Hand-over note after the visit to a soft-drinks packer

They fill cartons by hand and want a floor-mounted six-axis jointed arm with a twelve-head bottle gripper, to lift bottles off a conveyor and lower them into cartons. Other packers have the same cell, so we plan 600 a year.

**Load and reach**
- Twelve bottles at once, three by four, at 62 mm pitch. Each weighs up to 0.7 kg, with its centre of mass about 150 mm below the top of the cap.
- Capped PCO 28 necks: cap 30.5 mm, neck ring 33 mm. A bottle may stand 10 mm out of place.
- Bottles hang upright throughout.
- Payload 13 kg, gripper included, at 1,388 mm from the waist axis to the wrist centre.

**Movement**
- Stations lie all round, so the waist must turn half a turn either way.
- A loaded quarter turn at full reach in 1.5 s.
- The heads return to within 0.5 mm.

**Fitting in**
- Their stand has four M12 threads on a 250 mm square and two 8 mm dowels 276 mm apart.
- Above its base, no link may be wider than 270 mm, loose air hoses apart; it works between guards.
- No more than 150 kg, for their hoist.
- No electric cable outside the arm. Air hoses may show.
- They will fit other grippers later, to ISO 9409-1-40-4-M6.

**Supply and surroundings**
- 200 V and 3 kW from a separate control cabinet; air at 2 bar, switched by the cell's valve.
- Dry hall, 0 to 40 °C, IP40.

**Our side**
We machine castings and assemble robots. The mill's table is short, so a long piece has to lie corner to corner. We can't make servo motors or precision reducers.

## Design

**What hanging bottles ask of the joints**

Twelve bottles weigh 8.4 kg. With 3 kg allowed for the gripper that is 11.4 kg, inside the 13 kg rating. I size the large joints for 13 kg.

My estimates for the links with their drives are 19 kg for the upper arm, 7.5 kg for the elbow block, 6 kg for the forearm and 2 kg for the wrist. Stretched out level, the payload gives the shoulder 127.5 N × 1.26 m = 160 N m. The links add about 200 N m, so J2 must hold some 360 N m. The elbow holds about 140 N m.

At the waist, the loaded arm has an inertia of about 50 kg m². A quarter turn in 1.5 s needs 2.8 rad/s², so 140 N m, and peaks at 2.1 rad/s.

The wrist is the delicate place. The bottles' centre of mass hangs about 0.36 m below J5. In that swing they are pulled toward the waist at 2.1² × 1.39 = 6.1 m/s² and sideways at 3.9 m/s². With the gripper's share, J5 sees about 22 N m and J4 about 14 N m. Held out level, the same load would ask about 35 N m. The bottles stay upright, so I size for 25 N m continuous and 56 N m peak, and accept that a full gripper can't be tipped far.

**Narrow, with the cables inside**

A motor in line with the J2 reducer is the simplest drive. But the cheek's outside lies 63 mm from the middle and the motor is 160 mm long. That makes 223 mm on one side and 110 mm on the other: 333 mm against 270. So the J2, J3 and J5 motors lie across their links, beside the joints, and drive through toothed belts. The shoulder is then 220 mm over its covers.

Each pitch joint is a fork. The next link's hub turns between two cheeks, held by the reducer at one and by a hollow pivot in a ball bearing at the other. An arm hung beside the shoulder would need one cheek fewer, but would put the load off the waist's plane and leave no free side for cables. Here belts have one side and cables the other. The pivots are bored 50 mm at J2 and J3 and 25 mm at J5.

At the waist a motor on the axis would block the cables. It stands 69 mm to the side and turns a hollow reducer through a 22:70 spur pair, which leaves a tube of 30 mm bore. The two gears are thinned by 0.06 mm each. Behind the 36:1 reducer that is 0.12 / 52.5 / 36 × 1,388 = 0.09 mm at the wrist. J4 also has a hollow reducer, with a 16 mm tube.

| Joint | Motor | Overall ratio | Rated / peak, N m | Needed, N m |
|---|---|---|---|---|
| J1 | 1.5 kW | 114.5 | 265 / 600 | 140 |
| J2 | 1.5 kW | 160 | 460 / 1,100 | 360 |
| J3 | 750 W | 120 | 190 / 450 | 140 |
| J4 | 400 W | 80 | 25 / 56 | 14 |
| J5 | 200 W | 81 | 25 / 56 | 22 |
| J6 | 100 W | 50 | 12 / 34 | seal drag and turning the bottles |

At J1 to J4 the reducers set these limits, not the motors: 4.8 N m × 160 is 768 N m at J2. All motors and reducers are bought. The first three reducers are cycloidal. The last three are strain wave units of 0.6 to 1.3 kg, because their weight rides far out. Every motor has a brake; J2's holds 5 × 160 = 800 N m.

The joints carry torque by friction under their screws. At J2, twelve M6 on a 138 mm circle hold 12 × 14 kN × 0.15 × 69 mm = 1,740 N m, against 1,100. The waist reducer's bearing takes a 1,500 N m tilting moment; the stretched arm gives about 420.

**Castings and covers**

The links are curved, hollow and closed along much of their length. Die casting can't draw such hollows, and welding them up would take many plates and much straightening. At 600 a year I sand cast them round cores, with about 1 to 2° of draft and 2 mm left for machining. Base and shoulder are iron for stiffness, since nothing has to lift them. Upper arm, elbow block, forearm and wrist are A356, heat treated to T6. The upper arm is 710 mm long and is machined corner to corner on the mill.

Covers are moulded ABS, 2.5 mm thick. Motor plates are laser-cut steel with slots that tighten the belts. Shafts, pivots and centring rings are turned.

**Stopping a loaded arm**

A half turn each way, with margin, makes ±190°. That is more than one turn, so a fixed stop can't serve. A pin in the shoulder pushes a sliding dog along a track in the base, and the dog meets a soft aluminium block. At 234°/s the arm brings ½ × 50 × 4.08² = 416 J, which the block takes by being crushed. J2 and J3 have crushable bushes and J5 has rubber buffers. J4 and J6 rely on the controller.

**Holding a bottle by its neck**

Suction on the caps comes first to mind. A 25 mm cup at 0.6 bar of vacuum pulls 29 N and resists tipping with about 29 × 12.5 mm = 0.36 N m. A bottle swaying at 7 m/s² asks 0.7 × 7 × 0.15 = 0.74 N m. Fingers would hold, but need moving parts for twelve bottles at 62 mm pitch.

I choose an inflated rubber cuff. Vented, its 34.8 mm bore passes the 33 mm neck ring; air behind it closes it on the neck. The bell below is 53 mm across, so it catches a 30.5 mm cap standing 11 mm off. Caps and sleeves are moulded acetal.

The heads stand on three aluminium rails, 24 × 8 mm, joined by a cross bar. A broken rail would throw heads and bottles. At the wrist's peak torque each head puts about 2.7 N m into its rail, and through the inner stem's hole 15.6 mm of width is left. Rails 6 mm thick would carry (2 × 2.7 + 0.4) N m / 94 mm³, about 60 MPa, and the hole's edge raises bending stress about 1.7 times. I allow 70 MPa in fatigue, so that is too much. At 8 mm it is 5.8 N m / (15.6 × 8² / 6) mm³ = 35 MPa, or about 60 MPa at the edge, for about 0.1 kg more.

Two hoses climb outside the arm to a block on the forearm. From there a hose wound round J6 would need slack beside the heads. A rotary union on the wrist passes the air to the turning adapter instead, then through two pipes to two manifolds. Its seals drag by an estimated 1.5 N m.

**Assembly and service**

The base gets its motor from below and its reducer from above, then the shoulder. Upper arm and elbow block are each fitted with reducer and bearing on the bench, slid into a fork and pinned from both sides. The forearm is pushed into the elbow's nose and bolted to the roll reducer. The wrist is built on the bench up to its tool flange. The harness is drawn in ready made, before the J3 and J4 motors close their openings. It parts at plugs under the elbow cap, so the forearm comes off without rewiring. Pins through reamed holes reset J1 to J5, and a gauge resets J6.

**Against the hand-over note**

- 13 kg at 1,388 mm: met; 130 + 565 + √(690² + 65²) = 1,388, with every joint inside its rating while the twelve bottles hang and the waist swings no faster than in the quarter turn above. A full 13 kg hung as low would bring J5 right up to its 25 N m.
- Twelve bottles of 0.7 kg at 62 mm pitch: met on load and spacing; grip to be tested.
- Bottle 10 mm out: the bell reaches 11 mm; whether a full bottle slides or leans into it is to be tested.
- Bottles upright: met with the forearm up to 120° − 90° = 30° above level, or 13° where J5 must stop at 103°.
- Half turn either way: met, 190°.
- Quarter turn in 1.5 s: met by calculation, to be timed.
- Return within 0.5 mm: to be tested.
- Stand and tool flange: met; the air ring reaches 9.5 mm past the flange's face, so it comes off before a gripper wider than 55 mm is fitted.
- Width 270 mm: met, 238 mm over the hose clamp.
- Mass 150 kg: met, about 133 kg by estimate.
- Cables inside: met.
- 200 V, 3 kW: J2 and J3 lifting at full speed while the waist swings take about 1.9 kW before losses; to be tested.
- Air at 2 bar: flow and closing time to be tested.
- IP40, 0 to 40 °C: to be tested.

Weak spots I accept, except the third, which is still open, and the first: a safe hold when the air fails is missed, and must be put right before release. The model lacks the safeguards and the guards named there:
- If the air fails, the cuffs let go, and a swinging arm throws its bottles. With the packer we must settle a non-return valve and a reservoir ahead of the cell's valve, a cell valve that keeps its position without power, a pressure switch that stops the arm, and guards tested to hold a thrown bottle, since a torn hose would still open the cuffs.
- A full gripper may lean only about 45° before J5 passes its rating.
- With a full gripper at full reach, the controller must hold the waist well below its 234°/s, at which J5 would see some 80 N m, against its peak of 56. Even 190°/s gives 22 × (190 / 120)² = 55 N m, which leaves no margin. The limit isn't set yet; it must be worked out from the weighed gripper before release.
- The heads have no springs, so they don't give if a bottle stands too high.
- The gripper clears the forearm over all of J5's ±120° only with J6 at 0 or 180°. At any other angle I have the controller stop J5 at 103°.
- A crushed J2 bush can be renewed only with the upper arm off.

design.py (build123d, millimetres) builds the pieces and their assembly, and ends with product, the parts list, where each made piece names the folder of its shop programs. Its other words: bodies: what moves as one, the first standing still; joins: how the copies of a body hold; joints: a tree, each at 0 in the pose drawn; stops: copies that meet at the end of a range; couples: gears, screws, belts and cables; followers: pushed along until they touch; order: each copy with the way it comes from, and how far; show: about six seconds of the product at work; stands: false if it is held, hung or bolted down; mounted: what a wall, door or bench holds; pushed: stays until it is moved on; yearly: how many are made in a year; spec: the ratings, loads, sizes and flows of such a product; drives: what moves each axis; tools: tool points with their payload; harnesses: wires and cables with their ends, holds and runs, cut to length; tolerances: datums, sizes and fits that matter, by piece. Part 1 of 5:

FILE: design.py
"""Six-axis case-packing arm, 13 kg at 1,388 mm, with a twelve-head bottle gripper."""

import math
from bisect import bisect
from functools import cache
from itertools import accumulate, pairwise
from types import SimpleNamespace as Sizes

from build123d import *


# ---------------------------------------------------------------- Axes and pose
# Each link is drawn with X along it and Z along its pitch axes; belts lie on the +Z side, cables on the -Z side.
J2_HEIGHT, J2_OFFSET = 450, 130
UPPER_ARM, ELBOW_OFFSET, FOREARM, FLANGE_FACE = 565, 65, 690, 97
J1_ANGLE, J2_ANGLE, J3_ANGLE = -90, -10, 119
J5_ANGLE = 180 - J2_ANGLE - J3_ANGLE  # the flange looks down


# Planes that features are cut from, each named for the way it faces; a level is measured that way.
NEAR = TOP = Plane.XY  # sketch: X, Y
FAR = UNDER = Plane((0, 0, 0), (1, 0, 0), (0, 0, -1))  # sketch: X, -Y
ALONG_X = Plane((0, 0, 0), (0, 1, 0), (1, 0, 0))  # sketch: Y, Z
ALONG_Y = Plane((0, 0, 0), (1, 0, 0), (0, 1, 0))  # sketch: X, -Z
AGAINST_X = Plane((0, 0, 0), (0, 0, 1), (-1, 0, 0))  # sketch: Z, Y
AGAINST_Y = Plane((0, 0, 0), (1, 0, 0), (0, -1, 0))  # sketch: X, Z
UPRIGHT = Plane((0, 0, 0), (0, 1, 0), (0, 0, 1))  # for a loft that rises along Y
CENTRE, J2_AT, J3_AT, J5_AT, ELBOW_HUB_AT = (0, 0), (J2_OFFSET, J2_HEIGHT), (UPPER_ARM, 0), (FOREARM, 0), (0, -ELBOW_OFFSET)

# ---------------------------------------------------------------- Skins
# Rows: place along the link, lowest and highest Y, half width in Z, fullness (2 an ellipse, 6 nearly square).
TURRET_ROWS = [(232, -108, 108, 108, 2), (248, -108, 108, 108, 2.05), (275, -115, 107, 108, 2.9), (305, -116, 104, 106, 3.4), (345, -116, 96, 102, 3.6), (376, -116, 82, 96, 3.6)]
UPPER_ROWS = [(0, -46, 66, 50, 5), (80, -46, 65, 50.5, 5), (155, -55, 64, 53, 4.8), (215, -63, 64, 61, 4.4), (275, -65, 65, 69, 4.2), (312, -65, 65, 84, 5), (350, -65, 65, 99, 6), (420, -65, 65, 103, 6), (630, -65, 65, 103, 6)]
ELBOW_ROWS = [(-72, -50, 36, 44, 3.5), (0, -66, 40, 47, 3.6), (90, -76, 43, 47, 4), (200, -75, 47, 48, 4), (250, -69, 50, 50, 3.3), (285, -57, 54.5, 54.5, 2.15), (310, -55.5, 55.5, 55.5, 2), (356, -55.5, 55.5, 55.5, 2)]
FORE_ROWS = [(345, -55, 55, 55, 2), (360, -55, 54.5, 55.4, 2.2), (390, -54, 52, 58.5, 3.4), (430, -54, 51, 62, 4.8), (520, -52, 51, 63, 5), (620, -51, 51, 63, 5), (741, -51, 51, 63, 5)]
UPPER_ROOM = [(84, -34, 53, 39, 4), (155, -43, 52, 41, 4), (215, -51, 52, 49, 3.8), (275, -53, 53, 55, 3.8), (305, -53, 53, 54, 4), (338, -52, 52, 51, 4)]
ELBOW_ROOM = [(-54, -43, 30, 38, 3.3), (0, -45, 33, 40, 3.3), (90, -36, 36, 40, 3.6), (200, -34, 40, 41, 3.5), (250, -32, 43, 43, 2.8), (266, -32, 42, 42, 2.3)]
FORE_ROOM = [(348, -32, 32, 32, 2), (378, -46, 44, 43, 3.2), (400, -47, 44, 35, 6), (430, -47, 43, 32, 4), (520, -45, 43, 32, 4), (611, -44, 43, 32, 4)]
# Outlines: circles (x, y, radius) that a string is drawn round, anticlockwise; a negative radius is a hollow.
CHEEK_OUTLINE = [(*J2_AT, 80), (10, 335, 70), (-30, 294, 31), (86, 294, 31), (190, 308, -72)]
TURRET_ROOM = [(94, 349, 12), (74, 352, 12), (-58, 337, 22), (-76, 290, 12), (-74, 265, 10), (72, 265, 10), (88, 290, 12)]
STOCK, HUB_DRAFT = 2, 1.2  # left on castings for machining; degrees
RIM, BOSS_R, BRIDGE_D = 5.5, 7, 10  # rim under a cover, its screw bosses, cast bars for cable ties

# Covers: outline, how far it stands in from that, level of the seat, height, edge radius, draft, screws.
COVER_WALL, COVER_FLOOR, WELL_D = 2.5, 3, 8.6
SHOULDER_COVER = Sizes(outline=CHEEK_OUTLINE, inset=2.5, seat=82, height=28, edge=20, draft=5,
                       screws=[(-25, 384), (-45, 279), (101, 279), (108, 320), (198, 436), (105, 515)])
UPPER_COVER = Sizes(outline=[(*J3_AT, 61.5), (342, 35.5, 26), (342, -35.5, 26)], inset=0, seat=76, height=24, edge=18, draft=5,
                    screws=[(x, side * y) for x, y in ((468, 53.5), (373, 53.5), (580, 51.5)) for side in (1, -1)])
FORE_COVER = Sizes(outline=[(*J5_AT, 47.5), (438, 0, 47.5)], inset=0, seat=47, height=17, edge=14, draft=10,
                   screws=[(x, side * y) for x, y in ((412, 29), (624, 39), (724, 23.5)) for side in (1, -1)])
BELLY_COVER = Sizes(outline=[(246, 24, 19), (105, 24, 19), (105, -24, 19), (246, -24, 19)], inset=0, seat=44, height=31.5, edge=12, draft=4,
                    screws=[(x, side * y) for x, y in ((150, 37), (255, 32.5)) for side in (1, -1)])
ELBOW_CAP = Sizes(outline=[(11, 3, 32), (-11, 3, 32), (-11, -18, 32), (11, -18, 32)], inset=0, seat=66, height=30, edge=24, draft=6,
                  screws=[(side * 28, y) for y in (20, -35) for side in (1, -1)])

# Base: the connector box points to -X.
FOOT, FOOT_THICK, FOOT_HOLES, FOOT_HOLE_D = 300, 28, 250, 14
FOOT_DOWELS, FOOT_DOWEL_D = 276, 8
BASE_D, BASE_TOP, BASE_ROOM_D, DECK, GEAR_FLOOR = 228, 237, 176, 155, 168
BOX_BACK, BOX_HALF, BOX_TOP, BOX_ROOM_HALF, BOARD_WALL = 180, 81, 222, 69, 130
TURRET_FOOT, TURRET_FLOOR, TURRET_TOP = 238, 253, 372
ROOF_LEVEL, ROOF_SLOPE, DRUM_GAP = 370, 3, 3  # between the cheeks the turret falls away to the back, under the upper arm
CHIN = [(102.9, 343.1, 22), (92, 366.5, 22)]  # the turret's front rolls back under the drum, so that the arm can hang down before it

# Forks: level of the reducer's pad, of the cheek's outside, half width and diameter of the hub that turns between the cheeks.
FORK_2 = Sizes(at=J2_AT, pad=53, floor=63, hub=51.5, hub_d=160)
FORK_3 = Sizes(at=J3_AT, pad=50, floor=60, hub=48.5, hub_d=128)
FORK_5 = Sizes(at=J5_AT, pad=40, floor=47, hub=39, hub_d=99)
UPPER_CROTCH, FORE_THROAT = 436, 618
SCOOP = Sizes(slope=18.5, off_axis=11, half=48, r=21)  # in the upper arm's front, for the folded elbow
ELBOW_NOSE, FORE_COLLAR, WRIST_NOSE, WRIST_NOSE_D = 350, 351, 54, 76
FORE_ROOT, FORE_WALL, ROLL_BEARING_AT = 299.5, 310, 339  # the forearm's neck runs in a second bearing in the elbow's nose
ELBOW_PRINT, FORE_PRINT, WRIST_PRINT = (91, ELBOW_NOSE, 25), (30, FORE_ROOT, -25), (49, WRIST_NOSE, 25)

# ---------------------------------------------------------------- Stops and origins
# J1: the shoulder's pin pushes a dog along its track. 3 degrees past the range the dog meets a soft aluminium block,
# which takes the loaded arm's 420 J in 17 mm of upsetting, with 35 kN at most, and is then renewed.
DOG_R, DOG_WIDTH, DOG_ANGLE, DOG_TRAVEL, DOG_FLOOR, DOG_PLAY = 97.5, 14, 5, 26, 212, 0.4
STOP_PIN = Sizes(d=14, oversize=0.015, length=32, seat=22)
PIN_TRACK_D, PIN_TRACK_FLOOR, TRACK_SWELL = 210, 227, 14  # the base swells to the back round the dog's track
CRUSH_BLOCK = Sizes(width=10, length=40, height=15, r=96)
# J2: a hardened pin in the shoulder's far cheek runs in a groove in the upper arm's hub. Half a degree past each end of the range it meets
# a soft aluminium bush in the groove's end, which takes the loaded arm's 161 J in 4.5 mm, with 56 kN at most, and is then renewed.
# J3: a degree past each end, two such bushes stand in pockets and meet a hardened bar across the fork.
# They bear the drive's peak torque unharmed, upset from 22 kN, and take 115 J in 4 mm, against 79 J.
J2_RANGE, J3_RANGE, BUSH_BORE, BUSH_THREAD = (-90, 150), (-10, 157.5), 8, 6.5
J2_STOP = Sizes(margin=0.5, d=20.8, bush=14.5, floor=10, r=62, width=21, depth=15, wall=6.5)
J2_PIN = Sizes(d=20, press=0.03, length=40, reach=14, boss=36, angle=240)
J3_STOP = Sizes(margin=1, d=14, bush=15, floor=3, pocket=18, z=28, x=74.5, lug=(87, 51.5, 70, 42), sill=22)  # lug: reach, top and face under the roll axis, half width; sill: its top
STOP_BAR = Sizes(d=20, press=0.03, length=140, boss=32, r=75.5, angle=206.5)
# J5 meets rubber within a degree past each end of its range.
WRIST_BUFFER, WRIST_BUFFERS = (15, 5), [(41, 0), (-41, 0)]
# A pin through two reamed holes sets each axis to its origin: J3 at 90 degrees, the others at 0. At J6 a gauge with two pins does.
ORIGIN_D, J6_ORIGIN_D = 6, 4
J1_ORIGIN_R, J2_ORIGIN_R, J3_ORIGIN, J4_ORIGIN_X, J5_ORIGIN_R, J6_ORIGIN_X = 98, 58, (52, 300), 320, 33, (39, 91.5)

# ---------------------------------------------------------------- Drives
# Reducers: z = 0 on the carrier's face, the body below it. Bolt circles are (diameter, count, thread, first angle).
REDUCER_1 = Sizes(d=181, flange=(14, 30), bolts=(166, 12, 8, 15), body=150, length=55, carrier=134, taps=(84, 6, 10, 0), recess=None, lip=35.1, shaft=62, bore=38, span=(10, 59), end=(50, 6, 5, 0), ratio=36)
REDUCER_2 = Sizes(d=150, flange=(10, 24), bolts=(138, 12, 6, 15), body=124, length=62, carrier=104, taps=(84, 8, 10, 22.5), recess=(60, 4), lip=None, shaft=30, bore=14, span=(8, 57.7), end=None, ratio=120)
REDUCER_3 = Sizes(d=118, flange=(9, 20), bolts=(107, 12, 5, 15), body=96, length=50, carrier=84, taps=(69, 8, 8, 22.5), recess=(50, 4), lip=None, shaft=30, bore=14, span=(8, 45.7), end=None, ratio=80)
REDUCER_4 = Sizes(d=95, flange=(11, 19), bolts=(84, 12, 3, 15), body=74, length=44.5, carrier=62, taps=(48, 8, 5, 22.5), recess=None, lip=19, shaft=34, bore=21, span=(10, 50.5), end=(27.5, 6, 3, 0), ratio=50)
REDUCER_5 = Sizes(d=90, flange=(5, 10), bolts=(82, 6, 3, 30), body=74, length=18, carrier=68, taps=(60, 8, 3, 0), recess=(50, 3), lip=None, shaft=32, bore=12, span=(3, 13.7), end=None, ratio=101)  # 101 to 1, with the case as output
REDUCER_6 = Sizes(d=76, flange=(18, 26), bolts=(68, 8, 3, 22.5), body=60, length=29, carrier=50, taps=(38, 8, 3, 22.5), recess=(28, 3), lip=None, shaft=18, bore=8, span=(10, 29), end=None, ratio=50)
J1_FACE, J4_FACE, J6_FACE = 241, 302, 86  # where the carriers' faces lie along their axes
# The cycloidal reducers take fresh grease at one port and give the old at the other; the strain wave ones are greased for life.
# At J1 it goes into the gear chamber, rises through the reducer's open back and its carrier, and leaves at the back of the shoulder; the base's second port drains the chamber.
J1_GREASE_LEVEL, GREASE_PORTS = 177, {2: Sizes(level=-32, angles=(270, 90)), 3: Sizes(level=-28, angles=(210, 330))}
J1_OUTLET, GREASE_WAY = Sizes(r=58, d=6, level=248, windows=6, window_d=12), 6.75
RUNNING_GAP, CAM = 0.3, (6, 6)  # the cam on a reducer's input: how much thicker than its shaft, and its length

# Servo motors: z = 0 on the flange's face, the shaft above it. Sockets face +X: (radius, y, z) of power, then encoder.
MOTOR_1 = Sizes(frame=100, length=150, flange=10, pilot=80, bolts=(115, 4, 8, 45), shaft=16, out=26, cap=(72, 28), sockets=[(46, -11, -136), (46, 11, -136)], plug="Mega-Fit 2x3")
MOTOR_2 = Sizes(frame=90, length=160, flange=10, pilot=70, bolts=(100, 4, 6, 45), shaft=16, out=33, cap=(64, 28), sockets=[(40, -10, -148), (40, 10, -148)], plug="Mega-Fit 2x3")
MOTOR_3 = Sizes(frame=80, length=140, flange=8, pilot=70, bolts=(90, 4, 5, 45), shaft=16, out=33, cap=(54, 28), sockets=[(35, -10, -131), (35, 10, -131)], plug="Mini-Fit 2x3")
MOTOR_4 = Sizes(frame=60, length=118, flange=7, pilot=50, bolts=(70, 4, 4, 45), shaft=11, out=22, cap=(44, 22), sockets=[(27, -8, -108), (27, 8, -108)], plug="Micro-Fit 2x3")
MOTOR_5 = Sizes(frame=60, length=96, flange=7, pilot=50, bolts=(70, 4, 4, 45), shaft=11, out=22, cap=(44, 22), sockets=[(27, -8, -88), (27, 8, -88)], plug="Micro-Fit 2x3")
MOTOR_6 = Sizes(frame=40, length=90, flange=5, pilot=30, bolts=(46, 4, 3, 45), shaft=8, out=22, cap=(34, 18), sockets=[], plug="Micro-Fit 2x4")
J6_LEADS = Sizes(r=20.3, y=3, z=-83, tie=-68)  # this motor comes with leads, which leave a grommet along its frame
SOCKET_MOUTHS = {"Mega-Fit 2x3": (18.8, 13.4, 11), "Mini-Fit 2x3": (14.2, 10, 9), "Micro-Fit 2x3": (10.3, 7.3, 6), "JST GH 6": (9.2, 4.6, 3)}
KEYS = {8: (3, 1.2), 11: (4, 1.5), 14: (5, 2), 16: (5, 2)}  # DIN 6885: width, and height above the shaft
GEAR_MODULE, PINION_TEETH, GEAR_TEETH, GEAR_WIDTH, BACKLASH = 1.5, 22, 70, 14, 0.06
J1_MOTOR_AT, J1_MOTOR_FACE, GEAR_LEVEL = (-GEAR_MODULE * (PINION_TEETH + GEAR_TEETH) / 2, 0), 158, 170
J5_MOTOR_FACE, J6_MOTOR_FACE = 38, 51
PINION_HUB, SET_SCREW_LEVEL, MOTOR_PILOT = 8, 7.5, 3


def belt_drive(pitch, width, teeth, driven, driver, level, heading):
    """An HTD belt from the reducer's pulley to the motor's; level: its middle above the motor's face; heading: the way to the motor."""
    r1, r2 = (n * pitch / (2 * math.pi) for n in (driven, driver))
    centres = pitch * teeth / 3
    for _ in range(20):
        lean = math.asin((r1 - r2) / centres)
        centres = (pitch * teeth - math.pi * (r1 + r2) - 2 * lean * (r1 - r2)) / (2 * math.cos(lean))
    land, back, depth, groove = {3: (0.381, 0.8, 1.25, 2), 5: (0.572, 1.2, 2.2, 3.2)}[pitch]
    return Sizes(pitch=pitch, width=width, teeth=teeth, driven=driven, driver=driver, level=level, heading=heading, r1=r1, r2=r2, centres=centres, lean=lean, land=land, back=back, depth=depth, groove=groove)


def polar(r, angle, about=CENTRE):
    return (about[0] + r * math.cos(math.radians(angle)), about[1] + r * math.sin(math.radians(angle)))


BELT_2, BELT_3 = belt_drive(5, 15, 104, 48, 36, 24, 237), belt_drive(5, 15, 117, 48, 32, 24, 180)
BELT_4, BELT_5 = belt_drive(3, 9, 67, 48, 30, 16.5, 180), belt_drive(3, 9, 122, 32, 40, 16.5, 180)
# Slotted motor plates: place, level of the seat, thickness, ears (x, y), their screw, the window under the plate (half sizes).
PLATE_2 = Sizes(at=polar(BELT_2.centres, BELT_2.heading, J2_AT), seat=FORK_2.floor, thick=6, ear=(53.5, 22), m=5, window=(47, 46.3), motor=MOTOR_2, belt=BELT_2)
PLATE_3 = Sizes(at=polar(BELT_3.centres, BELT_3.heading, J3_AT), seat=FORK_3.floor, thick=6, ear=(30, 47.5), m=5, window=(44, 42), motor=MOTOR_3, belt=BELT_3)
PLATE_5 = Sizes(at=polar(BELT_5.centres, BELT_5.heading, J5_AT), seat=J5_MOTOR_FACE, thick=4, ear=(38.5, 20), m=4, window=(33, 32), motor=MOTOR_5, belt=BELT_5)
WRIST_PULLEY = Sizes(hub=38, teeth=(9.7, 19.3), web=12, recess=35, flange=(48.5, 1.5))
J4_INPUT_END = J4_FACE - REDUCER_4.span[1]
J4_MOTOR_FACE = J4_INPUT_END - sum(WRIST_PULLEY.teeth) / 2 - BELT_4.level
# The J4 motor's bracket slides in a corner of the elbow block: toward the roll axis to take the belt, away from it to tighten it.
BRACKET = Sizes(half=30, corner=5, thick=6, cheek=(21, 33), cheek_half=16, length=25.5, bevel=3, screws=[(6, 8.7), (6, 19.7)], slacken=2, tighten=1)
BEARING_6816, BEARING_6812, BEARING_6806, BEARING_6004, BEARING_688 = (80, 100, 10), (60, 78, 10), (30, 42, 7), (20, 42, 12), (8, 16, 5)
WAIST_SEAL, MOTOR_SEAL, INPUT_SEAL, SEAL_WIDTH, SEAL_SLEEVE = (35, 52), (16, 30), (25, 40), 7, (20, 25, 10.5)
ARM_PIVOT = Sizes(bearing=BEARING_6812, body=64, reach=11.5, bore=50, flange=(84, 4), bolts=(74, 4, 5, 45))
WRIST_PIVOT = Sizes(bearing=BEARING_6806, body=33, reach=8, bore=25, flange=(50, 2.5), bolts=(42, 4, 3, 45))
RING_FLANGE, WRIST_RING_FLANGE, INPUT_BEARING_LEVEL = 4, 1.5, -4
INPUT_KEYS, KEY_LENGTH, INPUT_END = [(14, -20), (16, 27.5)], 16, 38  # (shaft diameter, level)
J5_GENERATOR_SCREWS, J5_TAIL = (21, 4, 3, 45), -19  # they hold the wave generator on the pulley shaft; end of that shaft
FIT, PIVOT_PLAY = 0.03, 0.2  # off a spigot that is pushed in by hand; off a pivot, which its bearing centres before its screws are tightened
PRESS = 0.02  # interference of an outer ring, which shoulders also shut in; an inner ring takes half, the plain roll tube twice
LEAD = 0.5  # lead-in chamfer

# ---------------------------------------------------------------- Plates, boards and cable holds
BOTTOM_PLATE = Sizes(box=(-155, 108, -108, 108), r=40, thick=2, seat=4.5, screws=[(x, side * y) for x, y in ((-148, 50), (0, 101), (95, 65)) for side in (1, -1)])
CONNECTOR_PLATE = Sizes(box=(24, 123, -75, 75), r=6, thick=4, screws=[(z, side * 68) for z in (36, 113) for side in (1, -1)])
BATTERY_COVER = Sizes(box=(126, 213, -70, 70), r=6, thick=2, screws=[(z, side * 62) for z in (136, 203) for side in (1, -1)])
TURRET_LID = Sizes(box=(-70, 64, -51, 51), r=10, thick=2, screws=[(x, side * z) for x, z in ((36, 45), (-63, 42)) for side in (1, -1)])
PANEL_SOCKETS = [(73.5, -35), (73.5, 35)]
PANEL_SOCKET = Sizes(flange=(43.4, 93), cutout=(35, 60), screws=(32, 83), height=28, over_levers=57, earth=(27, -8))  # size 10 B; earth: y and z of its terminals
MOTOR_INSERT, SIGNAL_INSERT = [(-15, 7, 4, 2), (0, 5, 6, 2), (15, 4.2, 6, 3)], [(0, 5, 6, 7)]  # fields of contacts: y, pitch, columns, rows
BATTERY_BOARD = Sizes(size=(60, 100), at=(171, 0), seat=BOARD_WALL - 1.5, post=8, holes=[(x, side * 45) for x in (-6, 25) for side in (1, -1)], pegs=[(13, -23.25), (25, 23.25)])
HAND_BOARD = Sizes(size=(56, 44), at=(478, 16), seat=38.5, post=5, holes=[(24, 18), (-24, 18), (-24, -18), (24, -18)], pegs=[])
BOARD_THICK = 1.6
HAND_SOCKETS, FORE_BELLY, FORE_TOP, ELBOW_TOP = [(458, 0), (486, 0)], 51, 49, 41
BASE_POST_AT, SHOULDER_POST_AT, UPPER_POST_AT, FORE_POST_AT = (38, 0), (52, 428), (478, 24), (516, 32)
BASE_POST, ARM_POST, FORE_POST, BASE_POST_WASHER, POST_WASHER = 120, 30, 15, (8.4, 24, 2), (4.3, 12, 1)  # a washer on each post's end keeps the ties on
EARTH_AT, RING_TERMINAL, LOCK_WASHER, PLATE_WASHER = (24, 48), 0.8, (5.3, 10, 0.6), (4.3, 8, 0.5)
# Each moving casting has an earth screw of its own, on a bare seat: plane, place, level.
SHOULDER_BOND, UPPER_BOND, ELBOW_BOND = (FAR, (-28, -298), FORK_2.floor + STOCK), (FAR, (452, -40), FORK_3.floor + STOCK), (AGAINST_X, (-32, 4), ELBOW_CAP.seat)
FORE_BOND, WRIST_BOND = (FAR, (436, 32), J5_MOTOR_FACE + STOCK), (NEAR, (13, -23.5), -27)
TURRET_BRIDGES, UPPER_BRIDGES, ELBOW_BRIDGES, FORE_BRIDGES = [(-60, 338)], [(272, 8)], [(-40, -14), (40, 8)], [(388, 32)]

# ---------------------------------------------------------------- Gripper and hoses
HEAD_PITCH, HEAD_ROWS, HEAD_COLUMNS = 62, 3, 4
HEADS = [((row - (HEAD_ROWS - 1) / 2) * HEAD_PITCH, (column - (HEAD_COLUMNS - 1) / 2) * HEAD_PITCH) for column in range(HEAD_COLUMNS) for row in range(HEAD_ROWS)]
TOOL_FLANGE = Sizes(d=50, recess=25, bolts=(40, 4, 6, 45), pin=(20, 0))  # ISO 9409-1-40-4-M6
ADAPTER_LENGTH = 55
CARRIER_THICK, CARRIER_RAIL, CARRIER_BAR, CARRIER_FILLET = 8, 24, 44, 8  # rails and bar bear the sway of the hanging bottles
ADAPTER_FOOT = Sizes(d=76, thick=10, screws=[polar(31.5, a) for a in (12, 168, 192, 348)])  # a key reaches them between the heads
STEM = Sizes(stud=8, up=13.5, neck=(11, 6.5), collar=(16, 10), flats=14, down=20, thread=12, bore=3.5, outlet=22.5, spigot=8)
CAP = Sizes(d=61, height=12, wall=2.5, boss=18, skirt=50.8, thread=54, thread_span=(14, 21), ribs=6, rib=1.6, rib_end=18)
SLEEVE_D, SLEEVE_END = 58, 82
MOUTH_D, BELL_D, BELL_DEPTH = 36, 53, 12  # the bell centres a bottle that stands 11 off
CUFF = Sizes(bore=34.8, wall=2, height=35, rim=3.5, washer=(5.3, 30, 1.5))  # vented, it clears a capped PCO 28 neck: cap 30.5, ring 33
SQUEEZE, STEM_O_RING, MOTOR_O_RING, RING_O_RING, PORT_O_RING = 0.2, (10, 1.5), (76, 2), (42, 2), (8, 1.5)  # share of a seal's thickness; inside diameter and cord
# Rotary union: a ring on the wrist hands the air to the turning adapter, so that no hose winds round J6. Levels count from the tool flange's face
UNION = Sizes(top=-22, screws=-18, foot=9.5, collar=66, rim=76, nose=63, journal=55, skirt=10.3, play=0.3, channel=(58, 9), seals=(-8, 7.25), gland=(58.6, 2.5), port=(35.5, -5.65), rise=30)
UNION_O_RING, AIR_HEADINGS = (55, 2), (70, -70)
AIR_WAY = Sizes(d=5, level=2.5, dip=43, depth=60)  # in the adapter: its mouth lies between the union's seals, and a wall parts it from the tool flange's seat
MANIFOLD = Sizes(d=27, r=73, level=-3, ports=10.5, crown=15, outlets=6)  # r and level: its place about the flange; ports: their radius on its cone
FEED_PIPE = Sizes(d=6, wall=1.5, ends=(4.5, 8), threads=(6, 13))  # how deep it sits in the manifold and in the adapter
AIR_BLOCK = Sizes(at=(520, 0), length=90, width=30, height=20, edge=3, screws=25, bore=7)
HOSE_D, DROP_D, CLAMP, HOSE_POST = 8, 6, Sizes(length=14, width=30, height=14, pitch=16), 30
ELBOW_CLAMP_AT = (105, 0)

PITCH = {3: 0.5, 4: 0.7, 5: 0.8, 6: 1, 8: 1.25, 10: 1.5}
CLEARANCE = {3: 3.4, 4: 4.5, 5: 5.5, 6: 6.6, 8: 9, 10: 11}
G_EIGHTH = (9.73, 0.907)  # G1/8


# ================================================================ Shape helpers
def section(x, y0, y1, half, n, slope):
    """The outline across X at x. Both halves lean in from the parting at Z = 0 by slope, the draft."""
    y, deep, edges = (y0 + y1) / 2, (y1 - y0) / 2, []
    for high in (half, -half):
        lean = min(slope * half, 0.6 * deep)
        turns = [k * math.pi / 400 for k in range(401)]
        rise = [abs(math.sin(t)) ** (2 / n) if 0 < k < 400 else 0 for k, t in enumerate(turns)]
        fine = [complex(y + (deep - lean * r) * math.copysign(abs(math.cos(t)) ** (2 / n), math.cos(t)), high * r) for t, r in zip(turns, rise)]
        run = [0, *accumulate(abs(b - a) for a, b in zip(fine, fine[1:]))]
        spots = [(bisect(run, s := run[-1] * k / 12) - 1, s) for k in range(1, 12)]
        points = [fine[0], *(fine[i] + (fine[i + 1] - fine[i]) * (s - run[i]) / (run[i + 1] - run[i]) for i, s in spots), fine[-1]]
        ways = [Vector(0, -lean, way * high).normalized() * (run[-1] / 12) for way in (1, -1)]
        edges.append(Edge.make_spline([Vector(x, p.real, p.imag) for p in points], ways, parameters=list(range(13)), scale=False))
    return Wire(edges)


def barrel_end(row):
    """Rows that close the last one as a barrel about Z, which narrows at its tip for draft."""
    x, y0, y1, half, n = row
    y, radius = (y0 + y1) / 2, (y1 - y0) / 2
    shares = (1, 0.99, 0.97, 0.93, 0.87, 0.8, 0.7, 0.6, 0.5, 0.4, 0.3, 0.2, 0.12)
    return [(x - radius * (1 - math.sqrt(1 - f * f)), y - radius * f, y + radius * f, half * (1 - (1 - f) ** 4 * 1.3), n) for f in shares]


def even(rows):
    """Rows at even steps, on curves that pass through the given ones and never overshoot them."""
    steps = [math.hypot(b[0] - a[0], max(abs(v - u) for u, v in zip(a[1:4], b[1:4]))) for a, b in zip(rows, rows[1:])]
    rates = [[(v - u) / h for u, v in zip(a, b)] for a, b, h in zip(rows, rows[1:], steps)]
    slopes = [rates[0], *([2 * p * q / (p + q) if p * q > 0 else 0 for p, q in zip(a, b)] for a, b in zip(rates, rates[1:])), rates[-1]]
    out, count = [], min(max(round(sum(steps) / 15), 12), 44)
    for i in range(count):
        s, k = i * sum(steps) / (count - 1), 0
        while k < len(steps) - 1 and s > steps[k]:
            s, k = s - steps[k], k + 1
        t, h = s / steps[k], steps[k]
        out.append([(1 + 2 * t) * (1 - t) ** 2 * a + t * (1 - t) ** 2 * h * p + t * t * (3 - 2 * t) * b + t * t * (t - 1) * h * q for a, b, p, q in zip(rows[k], rows[k + 1], slopes[k], slopes[k + 1])])
    return out


def body(rows, barrel=False, at=Plane.XY):
    """A smooth solid along X through the rows, with 1.5 degrees of draft along Z."""
    rows = even(rows[:-1] + barrel_end(rows[-1]) if barrel else rows)
    near = [(rows[max(k - 1, 0)], rows[min(k + 1, len(rows) - 1)]) for k in range(len(rows))]
    steep = [min(math.hypot(1, max(abs(b[1] - a[1]), abs(b[2] - a[2])) / (b[0] - a[0])), 4) for a, b in near]
    return Solid.make_loft([at * section(*row, math.tan(math.radians(1.5)) * s) for row, s in zip(rows, steep)])


def outline(circles, inset=0):
    """The face inside a string drawn round the circles."""
    rings, spans, edges = [(complex(x, y), r - inset) for x, y, r in circles], [], []
    for (a, ra), (b, rb) in zip(rings, rings[1:] + rings[:1]):
        share = (ra - rb) / abs(b - a)
        out = (b - a) / abs(b - a) * complex(share, -math.sqrt(1 - share * share))
        spans.append([(p.real, p.imag, 0) for p in (a + ra * out, b + rb * out, out * 1j)])
    for (start, end, way), (following, _, _) in zip(spans, spans[1:] + spans[:1]):
        edges += [Edge.make_line(start, end), Edge.make_tangent_arc(end, way, following)]
    return Face(Wire(edges))


def oblong(x0, x1, y0, y1, r):
    """The circles of a rectangle with round corners."""
    return [(x1 - r, y1 - r, r), (x0 + r, y1 - r, r), (x0 + r, y0 + r, r), (x1 - r, y0 + r, r)]


def prism(face, z0, z1, at=Plane.XY, draft=0):
    """The face, extruded from z0 to z1 of a plane; it narrows toward z1 by the draft."""
    with BuildPart() as block:
        with BuildSketch(at.offset(z0)):
            add(face)
        extrude(amount=z1 - z0, taper=draft)
    return block.part


def turned(profile, at=Plane.XY):
    """The closed profile of (diameter, z) corners, revolved about a plane's normal."""
    with BuildPart() as part:
        with BuildSketch(Plane(at.origin, at.x_dir, -at.y_dir)):
            Polygon(*[(d / 2, z) for d, z in profile], align=None)
        revolve(axis=Axis(at.origin, at.z_dir))
    return part.part


def rod(d, z0, z1, at=Plane.XY, draft=0):
    """A cylinder from z0 to z1 of a plane; it narrows toward z1 by the draft."""
    return turned([(0, z0), (d, z0), (d - 2 * abs(z1 - z0) * math.tan(math.radians(draft)), z1), (0, z1)], at)


def barrel(d, half, edge, at=Plane.XY):
    """A joint's hub: a drum with draft to both sides of the parting, and round edges."""
    small = d - 2 * half * math.tan(math.radians(HUB_DRAFT))
    with BuildPart() as drum:
        with BuildSketch(Plane(at.origin, at.x_dir, -at.y_dir)) as profile:
            Polygon((0, -half), (small / 2, -half), (d / 2, 0), (small / 2, half), (0, half), align=None)
            fillet(profile.vertices().group_by(Axis.X)[1], edge)
        revolve(axis=Axis(at.origin, at.z_dir))
    return drum.part


def slab(circles, half, draft=HUB_DRAFT):
    """The outline, drawn out to both sides of the parting with draft."""
    with BuildPart() as block:
        add(prism(outline(circles), 0, half, draft=draft))
        mirror(about=Plane.XY)
    return block.part


def block(box, r, z0, z1, at=Plane.XY, draft=0):
    return prism(outline(oblong(*box, r)), z0, z1, at, draft)


def about(centre, dx, dy):
    return (centre[0] - dx, centre[0] + dx, centre[1] - dy, centre[1] + dy)


def shifted(point, at=Plane.XY):
    return Plane(at.from_local_coords((*point, 0)), at.x_dir, at.z_dir)


def radial(angle, centre=CENTRE):
    """The plane through an axis along Z that faces that way; sketch: sideways, Z."""
    return Plane((*centre, 0), (*polar(1, angle + 90), 0), (*polar(1, angle), 0))


def slanted(point, angle):
    """ALONG_Y, turned about Z and laid through the point."""
    return Plane((*point, 0), (*polar(1, angle), 0), (*polar(1, angle + 90), 0))


def port(r, z, heading, dip):
    """The plane of a slanted port in a round piece: it opens at a radius and a level, toward a heading, and so many degrees toward +Z."""
    out, down = polar(1, dip)
    return Plane((*polar(r, heading), z), (*polar(1, heading + 90), 0), (*polar(out, heading), down))


def circle(bolts, centre=CENTRE):
    d, count, _, first = bolts
    return [polar(d / 2, first + 360 * k / count, centre) for k in range(count)]


def corners(dx, dy, centre=CENTRE):
    return [(centre[0] + i * dx, centre[1] + j * dy) for i in (1, -1) for j in (1, -1)]


def far(point):
    """A place on a link, in the sketch of its far side."""
    return (point[0], -point[1])


def both_sides(shape):
    return [shape, shape.mirror(Plane.XY)]


def broken(profile, corners_at, size=LEAD):
    """A turned profile with a chamfer at each of the numbered corners."""
    out = []
    for k, (d, z) in enumerate(profile):
        for d2, z2 in (profile[k - 1], profile[(k + 1) % len(profile)]) if k in corners_at else [(d, z)]:
            share = size / (math.hypot((d2 - d) / 2, z2 - z) or 1)
            out.append((d + (d2 - d) * share, z + (z2 - z) * share))
    return out


# ================================================================ Machined features
# Each is cut from a plane, between two of its levels.
def facing(at, box, level):
    return Sizes(kind="face", at=at, box=box, top=level + 9, floor=level)


def pocket(at, box, r, top, floor):
    return Sizes(kind="pocket", at=at, box=box, r=r, top=top, floor=floor)


def bore(at, centre, d, top, floor, fit=False):
    """A round recess; one that fits is H7 and has a lead-in."""
    return Sizes(kind="bore", at=at, points=[centre], d=d, top=top, floor=floor, fit=fit)


def spigot(at, d, outside, top, floor, fit=False, lead=0):
    """A ring taken away round the origin, which leaves d standing."""
    return Sizes(kind="spigot", at=at, points=[CENTRE], d=d, outside=outside, top=top, floor=floor, fit=fit, lead=lead)


def back_face(at, centre, d, level, through):
    """A round seat on the far side of a wall, reached through a bore."""
    return Sizes(kind="back", at=at, points=[centre], d=d, top=level, floor=level - 4, through=through)


def groove(at, r, width, span, top, floor):
    """A round-ended groove about the origin, between two angles."""
    return Sizes(kind="groove", at=at, r=r, width=width, span=span, top=top, floor=floor)


def holes(at, level, points, d, depth, through=True, ream=False, cone=0):
    return Sizes(kind="hole", at=at, points=points, d=d, top=level, floor=level - depth, through=through, ream=ream, cone=cone)


def origin_hole(at, level, point, depth, through=False, d=ORIGIN_D):
    return holes(at, level, [point], d, depth, through, ream=True)


def taps(at, level, points, m, depth, through=False, pitch=None):
    return Sizes(kind="tap", at=at, points=points, d=m, top=level, floor=level - depth, through=through, pitch=pitch or PITCH[m])


def arc_slot(r, width, span):
    with BuildSketch() as slot:
        SlotArc(Edge.make_circle(r, start_angle=span[0], end_angle=span[1]), width)
    return slot.sketch


def cutter(f):
    """The solids that a feature takes away."""
    if f.kind in ("face", "pocket"):
        return [block(f.box, getattr(f, "r", 1), f.floor, f.top, f.at)]
    if f.kind == "groove":
        return [prism(arc_slot(f.r, f.width, f.span), f.floor, f.top, f.at)]
    profile = [(0, f.top), (f.d, f.top), (f.d, f.floor), (0, f.floor - getattr(f, "cone", 0))]
    if f.kind == "spigot":
        profile = [(f.d, f.floor), (f.outside, f.floor), (f.outside, f.top), (f.d - 2 * f.lead, f.top), *([(f.d, f.top - f.lead)] if f.lead else [])]
    if f.kind == "bore" and f.fit:
        profile[1:2] = [(f.d + 2 * LEAD, f.top), (f.d, f.top - LEAD)]
    if f.kind == "tap" and not f.through:
        profile[3:] = [(f.d - f.pitch, f.floor), (f.d - f.pitch, f.floor - 2.5 * f.pitch), (0, f.floor - 2.5 * f.pitch)]
    if f.kind == "hole" and f.ream and not f.through:
        profile[3:] = [(f.d - 0.2, f.floor), (f.d - 0.2, f.floor - 1), (0, f.floor - 1)]
    return [turned(profile, shifted(point, f.at)) for point in f.points]


def machine(features):
    """Cuts the features from the piece that is being built, one after the other."""
    for feature in features.values():
        add(cutter(feature), mode=Mode.SUBTRACT, clean=False)


# ================================================================ Features that the three forked joints share
def cover_room(cover):
    """The opening under a cover: its outline less the rim and the screw bosses."""
    with BuildSketch() as room:
        add(outline(cover.outline, cover.inset + RIM))
        with Locations(*cover.screws):
            Circle(BOSS_R, mode=Mode.SUBTRACT)
    return room.sketch


def cover_prints(cover):
    """The core's prints over both covers' seats."""
    return both_sides(prism(outline(cover.outline, cover.inset + RIM - 1), cover.seat + STOCK, cover.seat + STOCK + 12, draft=5))


def cover_taps(cover, depth=10):
    return {"near cover screws": taps(NEAR, cover.seat, cover.screws, 4, depth),
            "far cover screws": taps(FAR, cover.seat, [far(p) for p in cover.screws], 4, depth)}


def cheek_cuts(fork, reducer, pivot, outside):
    """The near cheek takes the reducer's carrier and centring ring, the far cheek the hollow pivot."""
    wall = fork.floor - fork.pad
    seats = {"ring seat": bore(NEAR, fork.at, reducer.carrier + 3, outside, fork.floor),
             "pivot seat": bore(FAR, far(fork.at), pivot.flange[0] + 3, outside, fork.floor)} if outside > fork.floor else {}
    return {**seats,
            "ring bore": bore(NEAR, fork.at, reducer.recess[0], fork.floor, fork.pad - STOCK - 1, fit=True),
            "carrier pad": back_face(NEAR, fork.at, reducer.carrier + 1, fork.pad, reducer.recess[0]),
            "carrier bolts": holes(NEAR, fork.floor, circle(reducer.taps, fork.at), CLEARANCE[reducer.taps[2]], wall),
            "pivot bore": bore(FAR, far(fork.at), pivot.body, fork.floor, fork.pad + 1, fit=True),
            "pivot screws": taps(FAR, fork.floor, circle(pivot.bolts, far(fork.at)), pivot.bolts[2], wall - STOCK, through=True)}


def hub_cuts(fork, centre, reducer, bearing, pilot, thread):
    """The hub takes the reducer's case from the near side and the support bearing from the far side, both true to the datum bore."""
    seat = fork.pad - reducer.flange[1]
    return {"case pocket": bore(NEAR, centre, reducer.d + 1, fork.hub, seat),
            "case pilot": bore(NEAR, centre, reducer.body, seat, seat - pilot, fit=True),
            "case screws": taps(NEAR, seat, circle(reducer.bolts, centre), reducer.bolts[2], thread),
            "datum bore": bore(NEAR, centre, bearing[1] - 5, bearing[2] + 5.5 - fork.hub, -fork.hub - 1),
            "bearing seat": bore(FAR, far(centre), bearing[1] - PRESS, fork.hub, fork.hub - bearing[2], fit=True)}


def grease_cuts(fork, centre, reducer, ports):
    """Plugged ways through the hub to the holes in the reducer's case."""
    r, point = fork.hub_d / 2, [(0, fork.pad + ports.level)]
    return {**{f"grease plug {k}": taps(radial(a, centre), r, point, 8, 11) for k, a in enumerate(ports.angles, 1)},
            **{f"grease way {k}": holes(radial(a, centre), r, point, GREASE_WAY, r - reducer.body / 2 + 1) for k, a in enumerate(ports.angles, 1)}}


def end_print(d, start, length):
    """A round core print along X, with a pointed end for draft."""
    return turned([(0, start), (d, start), (d, start + length), (0, start + length + math.copysign(d / 5, length))], ALONG_X)


def hub_prints(fork, centre, reducer, bearing):
    return [rod(d, side * fork.hub, side * (fork.hub + 20), shifted(centre), draft=2) for d, side in ((reducer.d - 4, 1), (bearing[1] - 10, -1))]


def hub_cores(fork, centre, reducer, bearing):
    """The cored bores of a hub, with their prints."""
    step, small, mid, large = fork.pad - reducer.flange[1] + STOCK, bearing[1] - 10, reducer.body - 5, reducer.d - 4
    bores = turned([(0, -fork.hub), (small, -fork.hub), (small, 5), (mid, 5), (mid, step), (large, step), (large, fork.hub), (0, fork.hub)], shifted(centre))
    return [bores, *hub_prints(fork, centre, reducer, bearing)]


def plate_cuts(plate, outside, thread, through=False):
    """The seat of a slotted motor plate: its square, and a bar through each pair of ears."""
    (x, y), (dx, dy), half = plate.at, plate.ear, plate.motor.frame / 2 + 2.5
    bars = [about((x, y + side * dy), dx + 8.5, 8.5) if dx > dy else about((x + side * dx, y), 9, dy + 7.5) for side in (1, -1)]
    return {"plate seat": pocket(NEAR, about(plate.at, half, half), 7, outside, plate.seat),
            **{f"ear seat {k}": pocket(NEAR, bar, 7, outside, plate.seat) for k, bar in enumerate(bars, 1)},
            "plate screws": taps(NEAR, plate.seat, corners(dx, dy, plate.at), plate.m, thread, through)}


def post_cuts(name, at, points, top, seat, m, thread, through=False):
    """Spot faces and threads for standoffs."""
    return {**{f"{name} seat {k}": bore(at, p, 2 * m + 5, top, seat) for k, p in enumerate(points, 1)}, name: taps(at, seat, points, m, thread, through)}


def bond_boss(at, point, level):
    return rod(12, level - 12, level + STOCK, shifted(point, at))


def bond_cuts(at, point, level):
    return post_cuts("bond screw", at, [point], level + 3, level, 4, 8)


def bush_cuts(name, at, x, z, top, seat, through=False):
    """Pockets and threads for a pair of crush bushes."""
    points = [(x, z), (x, -z)]
    return {**{f"{name} pocket {k}": bore(at, p, J3_STOP.pocket, top, seat) for k, p in enumerate(points, 1)},
            f"{name} screws": taps(at, seat, points, 4, BUSH_THREAD + 3 * through, through)}


def carrier_pad(fork, reducer):
    return rod(reducer.carrier - 1, fork.pad - STOCK, fork.pad + 5, shifted(fork.at))


def bridges(points):
    return [rod(BRIDGE_D, -70, 70, shifted(p)) for p in points]


# ================================================================ Base
J1_SEAT = J1_FACE - REDUCER_1.flange[1]
BOARD_POSTS = [(BATTERY_BOARD.at[0] + x, y) for x, y in BATTERY_BOARD.holes]
CRUSH_ANGLE = DOG_ANGLE + DOG_TRAVEL + math.degrees(math.asin((CRUSH_BLOCK.length + DOG_WIDTH - DOG_PLAY) / 2 / DOG_R))
TRACK_END = CRUSH_ANGLE + math.degrees(math.asin((CRUSH_BLOCK.length / 2 - 4.5) / DOG_R))
BASE_CUTS = {
    "foot": facing(UNDER, (-BOX_BACK - 12, FOOT / 2 + 2, -FOOT / 2 - 2, FOOT / 2 + 2), 0),
    "plate recess": pocket(UNDER, tuple(v + way for v, way in zip(BOTTOM_PLATE.box, (-1, 1, -1, 1))), BOTTOM_PLATE.r + 1, 0, -BOTTOM_PLATE.seat),
    "plate screws": taps(UNDER, -BOTTOM_PLATE.seat, BOTTOM_PLATE.screws, 4, 8),
    "motor seat": pocket(UNDER, about(J1_MOTOR_AT, 51.5, 51.5), 11, 1 - DECK, -J1_MOTOR_FACE),
    "motor pilot": bore(UNDER, J1_MOTOR_AT, MOTOR_1.pilot, -J1_MOTOR_FACE, -J1_MOTOR_FACE - MOTOR_PILOT - (1 - SQUEEZE) * MOTOR_O_RING[1], fit=True),
    "motor screws": taps(UNDER, -J1_MOTOR_FACE, circle(MOTOR_1.bolts, J1_MOTOR_AT), 8, 12),
    "tie post seat": bore(UNDER, BASE_POST_AT, 24, 1 - DECK, -DECK - STOCK),
    "tie post": taps(UNDER, -DECK - STOCK, [BASE_POST_AT], 8, GEAR_FLOOR - DECK + 1, through=True),
    "earth seat": bore(UNDER, EARTH_AT, 24, 1 - DECK, -DECK - 1.6),
    "earth screw": taps(UNDER, -DECK - 1.6, [EARTH_AT], 5, 7.5),
    "anchor holes": holes(UNDER, 0, corners(FOOT_HOLES / 2, FOOT_HOLES / 2), FOOT_HOLE_D, FOOT_THICK),
    "foot dowels": holes(UNDER, 0, [(0, side * FOOT_DOWELS / 2) for side in (1, -1)], FOOT_DOWEL_D, FOOT_THICK, ream=True),
    "rim": facing(TOP, about(CENTRE, BASE_D / 2 + TRACK_SWELL, BASE_D / 2), BASE_TOP),
    "case pocket": bore(TOP, CENTRE, REDUCER_1.d + 2, BASE_TOP, J1_SEAT),
    "case pilot": bore(TOP, CENTRE, REDUCER_1.body + 0.1, J1_SEAT, J1_FACE - REDUCER_1.length - 1, fit=True),
    "gear chamber": bore(TOP, CENTRE, 124, GEAR_FLOOR + 4, GEAR_FLOOR),
    "seal seat": bore(TOP, CENTRE, WAIST_SEAL[1], GEAR_FLOOR, GEAR_FLOOR - SEAL_WIDTH, fit=True),
    "case screws": taps(TOP, J1_SEAT, circle(REDUCER_1.bolts), 8, 16),
    "stop pin track": bore(TOP, CENTRE, PIN_TRACK_D, BASE_TOP, PIN_TRACK_FLOOR),
    "stop dog track": groove(TOP, DOG_R, DOG_WIDTH, (180 - TRACK_END, 180 + TRACK_END), PIN_TRACK_FLOOR, DOG_FLOOR),
    "origin": origin_hole(TOP, PIN_TRACK_FLOOR, (0, J1_ORIGIN_R), 10),
    "connector plate screws": taps(AGAINST_X, BOX_BACK, CONNECTOR_PLATE.screws, 4, 7.5),
    "battery cover screws": taps(AGAINST_X, BOX_BACK, BATTERY_COVER.screws, 4, 7.5),
    **post_cuts("board posts", AGAINST_X, BOARD_POSTS, BOARD_WALL + 1, BATTERY_BOARD.seat, 3, 7),
    **{f"grease plug {k}": taps(radial(a), BASE_D / 2 - 2, [(0, J1_GREASE_LEVEL)], 8, 12) for k, a in ((1, 90), (2, 270))},
    **{f"grease way {k}": holes(radial(a), BASE_D / 2 - 2, [(0, J1_GREASE_LEVEL)], GREASE_WAY, 44) for k, a in ((1, 90), (2, 270))},
}


@cache
def base_skin():
    with BuildPart() as skin:
        add(block(about(CENTRE, FOOT / 2, FOOT / 2), 22, -3, FOOT_THICK, draft=2))
        fillet(skin.faces().sort_by(Axis.Z)[-1].edges(), 3)
        with BuildPart() as box:
            add(block((-BOX_BACK - 5.6, 0, -BOX_HALF, BOX_HALF), 9, -3, BOX_TOP, draft=1.05))
            fillet(box.faces().sort_by(Axis.Z)[-1].edges(), 4)
        with BuildSketch(Plane.XZ) as drum:
            Polygon((0, 5), (BASE_D / 2 + 12, 5), (BASE_D / 2 + 12, FOOT_THICK - 1), (BASE_D / 2, FOOT_THICK + 12), (BASE_D / 2 - 4, BASE_TOP + 3), (0, BASE_TOP + 3), align=None)
            fillet(drum.vertices().sort_by(Axis.Y)[3], 20)
        revolve(axis=Axis.Z)
        add(rod(BASE_D - 2, 5, BASE_TOP + 3, shifted((-TRACK_SWELL, 0)), draft=HUB_DRAFT))
        split(bisect_by=ALONG_X.offset(-BOX_BACK))
    return skin.part


@cache
def base_core():
    """Motor room, board bay, their windows and the gear chamber"""
    with BuildPart() as core:
        add(rod(BASE_ROOM_D, -3, DECK))
        add(block((-BOARD_WALL - 10, 0, -BOX_ROOM_HALF, BOX_ROOM_HALF), 8, -3, DECK))
        extrude(core.faces().sort_by(Axis.Z)[0], amount=25, taper=3)
        add(block((12 - BOX_BACK, -100, -BOX_ROOM_HALF, BOX_ROOM_HALF), 4, FOOT_THICK, DECK))
        add(block((12 - BOX_BACK, -BOARD_WALL, -BOX_ROOM_HALF, BOX_ROOM_HALF), 4, DECK, BOX_TOP - 11))
        for low, high in ((29, 118), (134, 206)):
            add(block((low, high, -55, 55), 6, BOX_BACK - 14, BOX_BACK + 12, AGAINST_X))
        add(rod(46, DECK, GEAR_LEVEL + GEAR_WIDTH + 4, shifted(J1_MOTOR_AT)))
        add(turned([(0, DECK), (42, DECK), (42, GEAR_FLOOR + 3), (143, GEAR_FLOOR + 3), (143, J1_SEAT + 3), (176, J1_SEAT + 3), (176, BASE_TOP + 3), (173, BASE_TOP + 28), (0, BASE_TOP + 28)]))
    return core.part


def make_base():
    with BuildPart() as base:
        add(base_skin())
        add(base_core(), mode=Mode.SUBTRACT)
        machine(BASE_CUTS)
    return base.part


# ================================================================ Shoulder
COVER_LEDGE, TURRET_BACK = 264, 108.5
ROOF, J2_PIN_AT, J2_PIN_END = slanted((0, ROOF_LEVEL), ROOF_SLOPE), far(polar(J2_STOP.r, J2_PIN.angle, J2_AT)), FORK_2.hub - J2_PIN.reach + J2_PIN.length

SHOULDER_CUTS = {
    "foot": facing(AGAINST_Y, about(CENTRE, 112, 112), -TURRET_FOOT),
    "waist pilot": bore(AGAINST_Y, CENTRE, REDUCER_1.carrier, -TURRET_FOOT, -J1_FACE, fit=True),
    "cable hole": bore(AGAINST_Y, CENTRE, 62, -J1_FACE, -TURRET_FLOOR - 3),
    "waist bolt seat": back_face(AGAINST_Y, CENTRE, 103, -TURRET_FLOOR, 62),
    "waist bolts": holes(AGAINST_Y, -J1_FACE, circle(REDUCER_1.taps), CLEARANCE[10], TURRET_FLOOR - J1_FACE),
    "stop pin": holes(AGAINST_Y, -TURRET_FOOT, [(DOG_R, 0)], STOP_PIN.d - PRESS, STOP_PIN.seat, through=False, ream=True),
    "J1 origin": origin_hole(AGAINST_Y, -TURRET_FOOT, (0, -J1_ORIGIN_R), 24, through=True),
    "near cover seat": facing(NEAR, (-125, 215, COVER_LEDGE + 0.5, 535), SHOULDER_COVER.seat),
    "far cover seat": facing(FAR, (-125, 215, -535, -COVER_LEDGE - 0.5), SHOULDER_COVER.seat),
    **cheek_cuts(FORK_2, REDUCER_2, ARM_PIVOT, FORK_2.floor + 3),
    **plate_cuts(PLATE_2, FORK_2.floor + 3, FORK_2.floor - FORK_2.pad, through=True),
    **cover_taps(SHOULDER_COVER),
    **post_cuts("tie post", FAR, [far(SHOULDER_POST_AT)], FORK_2.floor + 3, FORK_2.floor, 4, 8, through=True),
    "J2 origin": origin_hole(FAR, FORK_2.floor + STOCK, far(polar(J2_ORIGIN_R, 90, J2_AT)), FORK_2.floor - FORK_2.pad, through=True),
    **bond_cuts(*SHOULDER_BOND),
    "lid screws": taps(ROOF, 0, TURRET_LID.screws, 4, 12.5, through=True),
    "J2 stop pin": holes(FAR, J2_PIN_END, [J2_PIN_AT], J2_PIN.d - J2_PIN.press, J2_PIN_END - FORK_2.pad - STOCK, ream=True),
    "outlet seal seat": bore(AGAINST_Y, (-J1_OUTLET.r, 0), PORT_O_RING[0] + 2 * PORT_O_RING[1], -J1_FACE, -J1_FACE - (1 - SQUEEZE) * PORT_O_RING[1]),
    "outlet": holes(AGAINST_Y, -J1_FACE, [(-J1_OUTLET.r, 0)], J1_OUTLET.d, J1_OUTLET.level - J1_FACE, through=False),
    "grease plug": taps(AGAINST_X, TURRET_BACK, [(0, J1_OUTLET.level)], 8, 12),
    "grease way": holes(AGAINST_X, TURRET_BACK, [(0, J1_OUTLET.level)], GREASE_WAY, TURRET_BACK - J1_OUTLET.r + 2, through=False, cone=2),
}


@cache
def shoulder_skin():
    side = SHOULDER_COVER.seat + STOCK
    with BuildPart() as skin:
        add(body(TURRET_ROWS, at=UPRIGHT))
        add(slab(oblong(-150, 150, TURRET_FOOT - 4.5, TURRET_TOP + 0.5, 5), 120), mode=Mode.INTERSECT)
        with BuildSketch(ALONG_X):
            Polygon((COVER_LEDGE, side), (COVER_LEDGE - 12, side + 40), (400, side + 40), (400, side), align=None)
            mirror(about=Plane.XZ)
        extrude(amount=160, both=True, mode=Mode.SUBTRACT)
        add(slab(CHEEK_OUTLINE, side))
    return skin.part


@cache
def shoulder_gap():
    """The gap between the cheeks."""
    gap, (tail, brow) = FORK_2.pad + STOCK, (polar(x, ROOF_SLOPE, (0, ROOF_LEVEL)) for x in (-150, 105))
    with BuildPart() as core:
        add(block((CHIN[0][0], 240, CHIN[0][1] - 8, J2_HEIGHT), 1, -gap, gap))
        add(slab(CHIN, gap + 1), mode=Mode.SUBTRACT)
        with BuildSketch():
            Polygon(tail, brow, (240, J2_HEIGHT), (240, 560), (tail[0], 560), align=None)
            with Locations(J2_AT):
                Circle(FORK_2.hub_d / 2 + DRUM_GAP)
        extrude(amount=gap, both=True)
        add(slab([(*J2_AT, 100), (-84, 372, 22), (125, 345, 22)], gap + 1), mode=Mode.INTERSECT)
        add(carrier_pad(FORK_2, REDUCER_2), mode=Mode.SUBTRACT)
    return core.part


@cache
def shoulder_core():
    """The gap, the motor room and the pockets under the covers"""
    with BuildPart() as core:
        add(shoulder_gap())
        add(prism(outline(TURRET_ROOM), -FORK_2.pad, FORK_2.pad))
        with BuildSketch(ROOF.offset(-15)):
            RectangleRounded(108, 92, 8)
            with Locations(*TURRET_LID.screws[:2]):
                Circle(BOSS_R, mode=Mode.SUBTRACT)
        extrude(amount=17)
        add(bridges(TURRET_BRIDGES), mode=Mode.SUBTRACT)
        add(block(about(PLATE_2.at, *PLATE_2.window), 20, -70, 70))
        add(block(about(PLATE_2.at, *PLATE_2.window), 12, PLATE_2.seat - MOTOR_2.flange - 1.5, 70))
        add(block((-46, -10, -363, -316), 12, 50, 70, FAR))
        add(both_sides(prism(cover_room(SHOULDER_COVER), FORK_2.floor + STOCK, SHOULDER_COVER.seat + STOCK)))
        add([bond_boss(*SHOULDER_BOND), rod(J2_PIN.boss, FORK_2.floor, J2_PIN_END, shifted(J2_PIN_AT, FAR), draft=3)], mode=Mode.SUBTRACT)
    return core.part


def make_shoulder():
    with BuildPart() as shoulder:
        add(shoulder_skin())
        add(shoulder_core(), mode=Mode.SUBTRACT)
        machine(SHOULDER_CUTS)
    return shoulder.part


# ================================================================ Upper arm
STOP_BAR_AT = polar(STOP_BAR.r, STOP_BAR.angle, J3_AT)
J2_BUSH_ANGLE = J2_PIN.angle - 90 + J2_RANGE[0] - J2_STOP.margin - 2 * math.degrees(math.asin((J2_PIN.d + J2_STOP.d) / 4 / J2_STOP.r))
J2_GROOVE, J2_GROOVE_FLOOR = (J2_BUSH_ANGLE, 360 - J2_BUSH_ANGLE), FORK_2.hub - J2_STOP.depth
ACCESSORY_HOLES = [((104, 24), 49), ((204, 24), 63)]  # place, and level
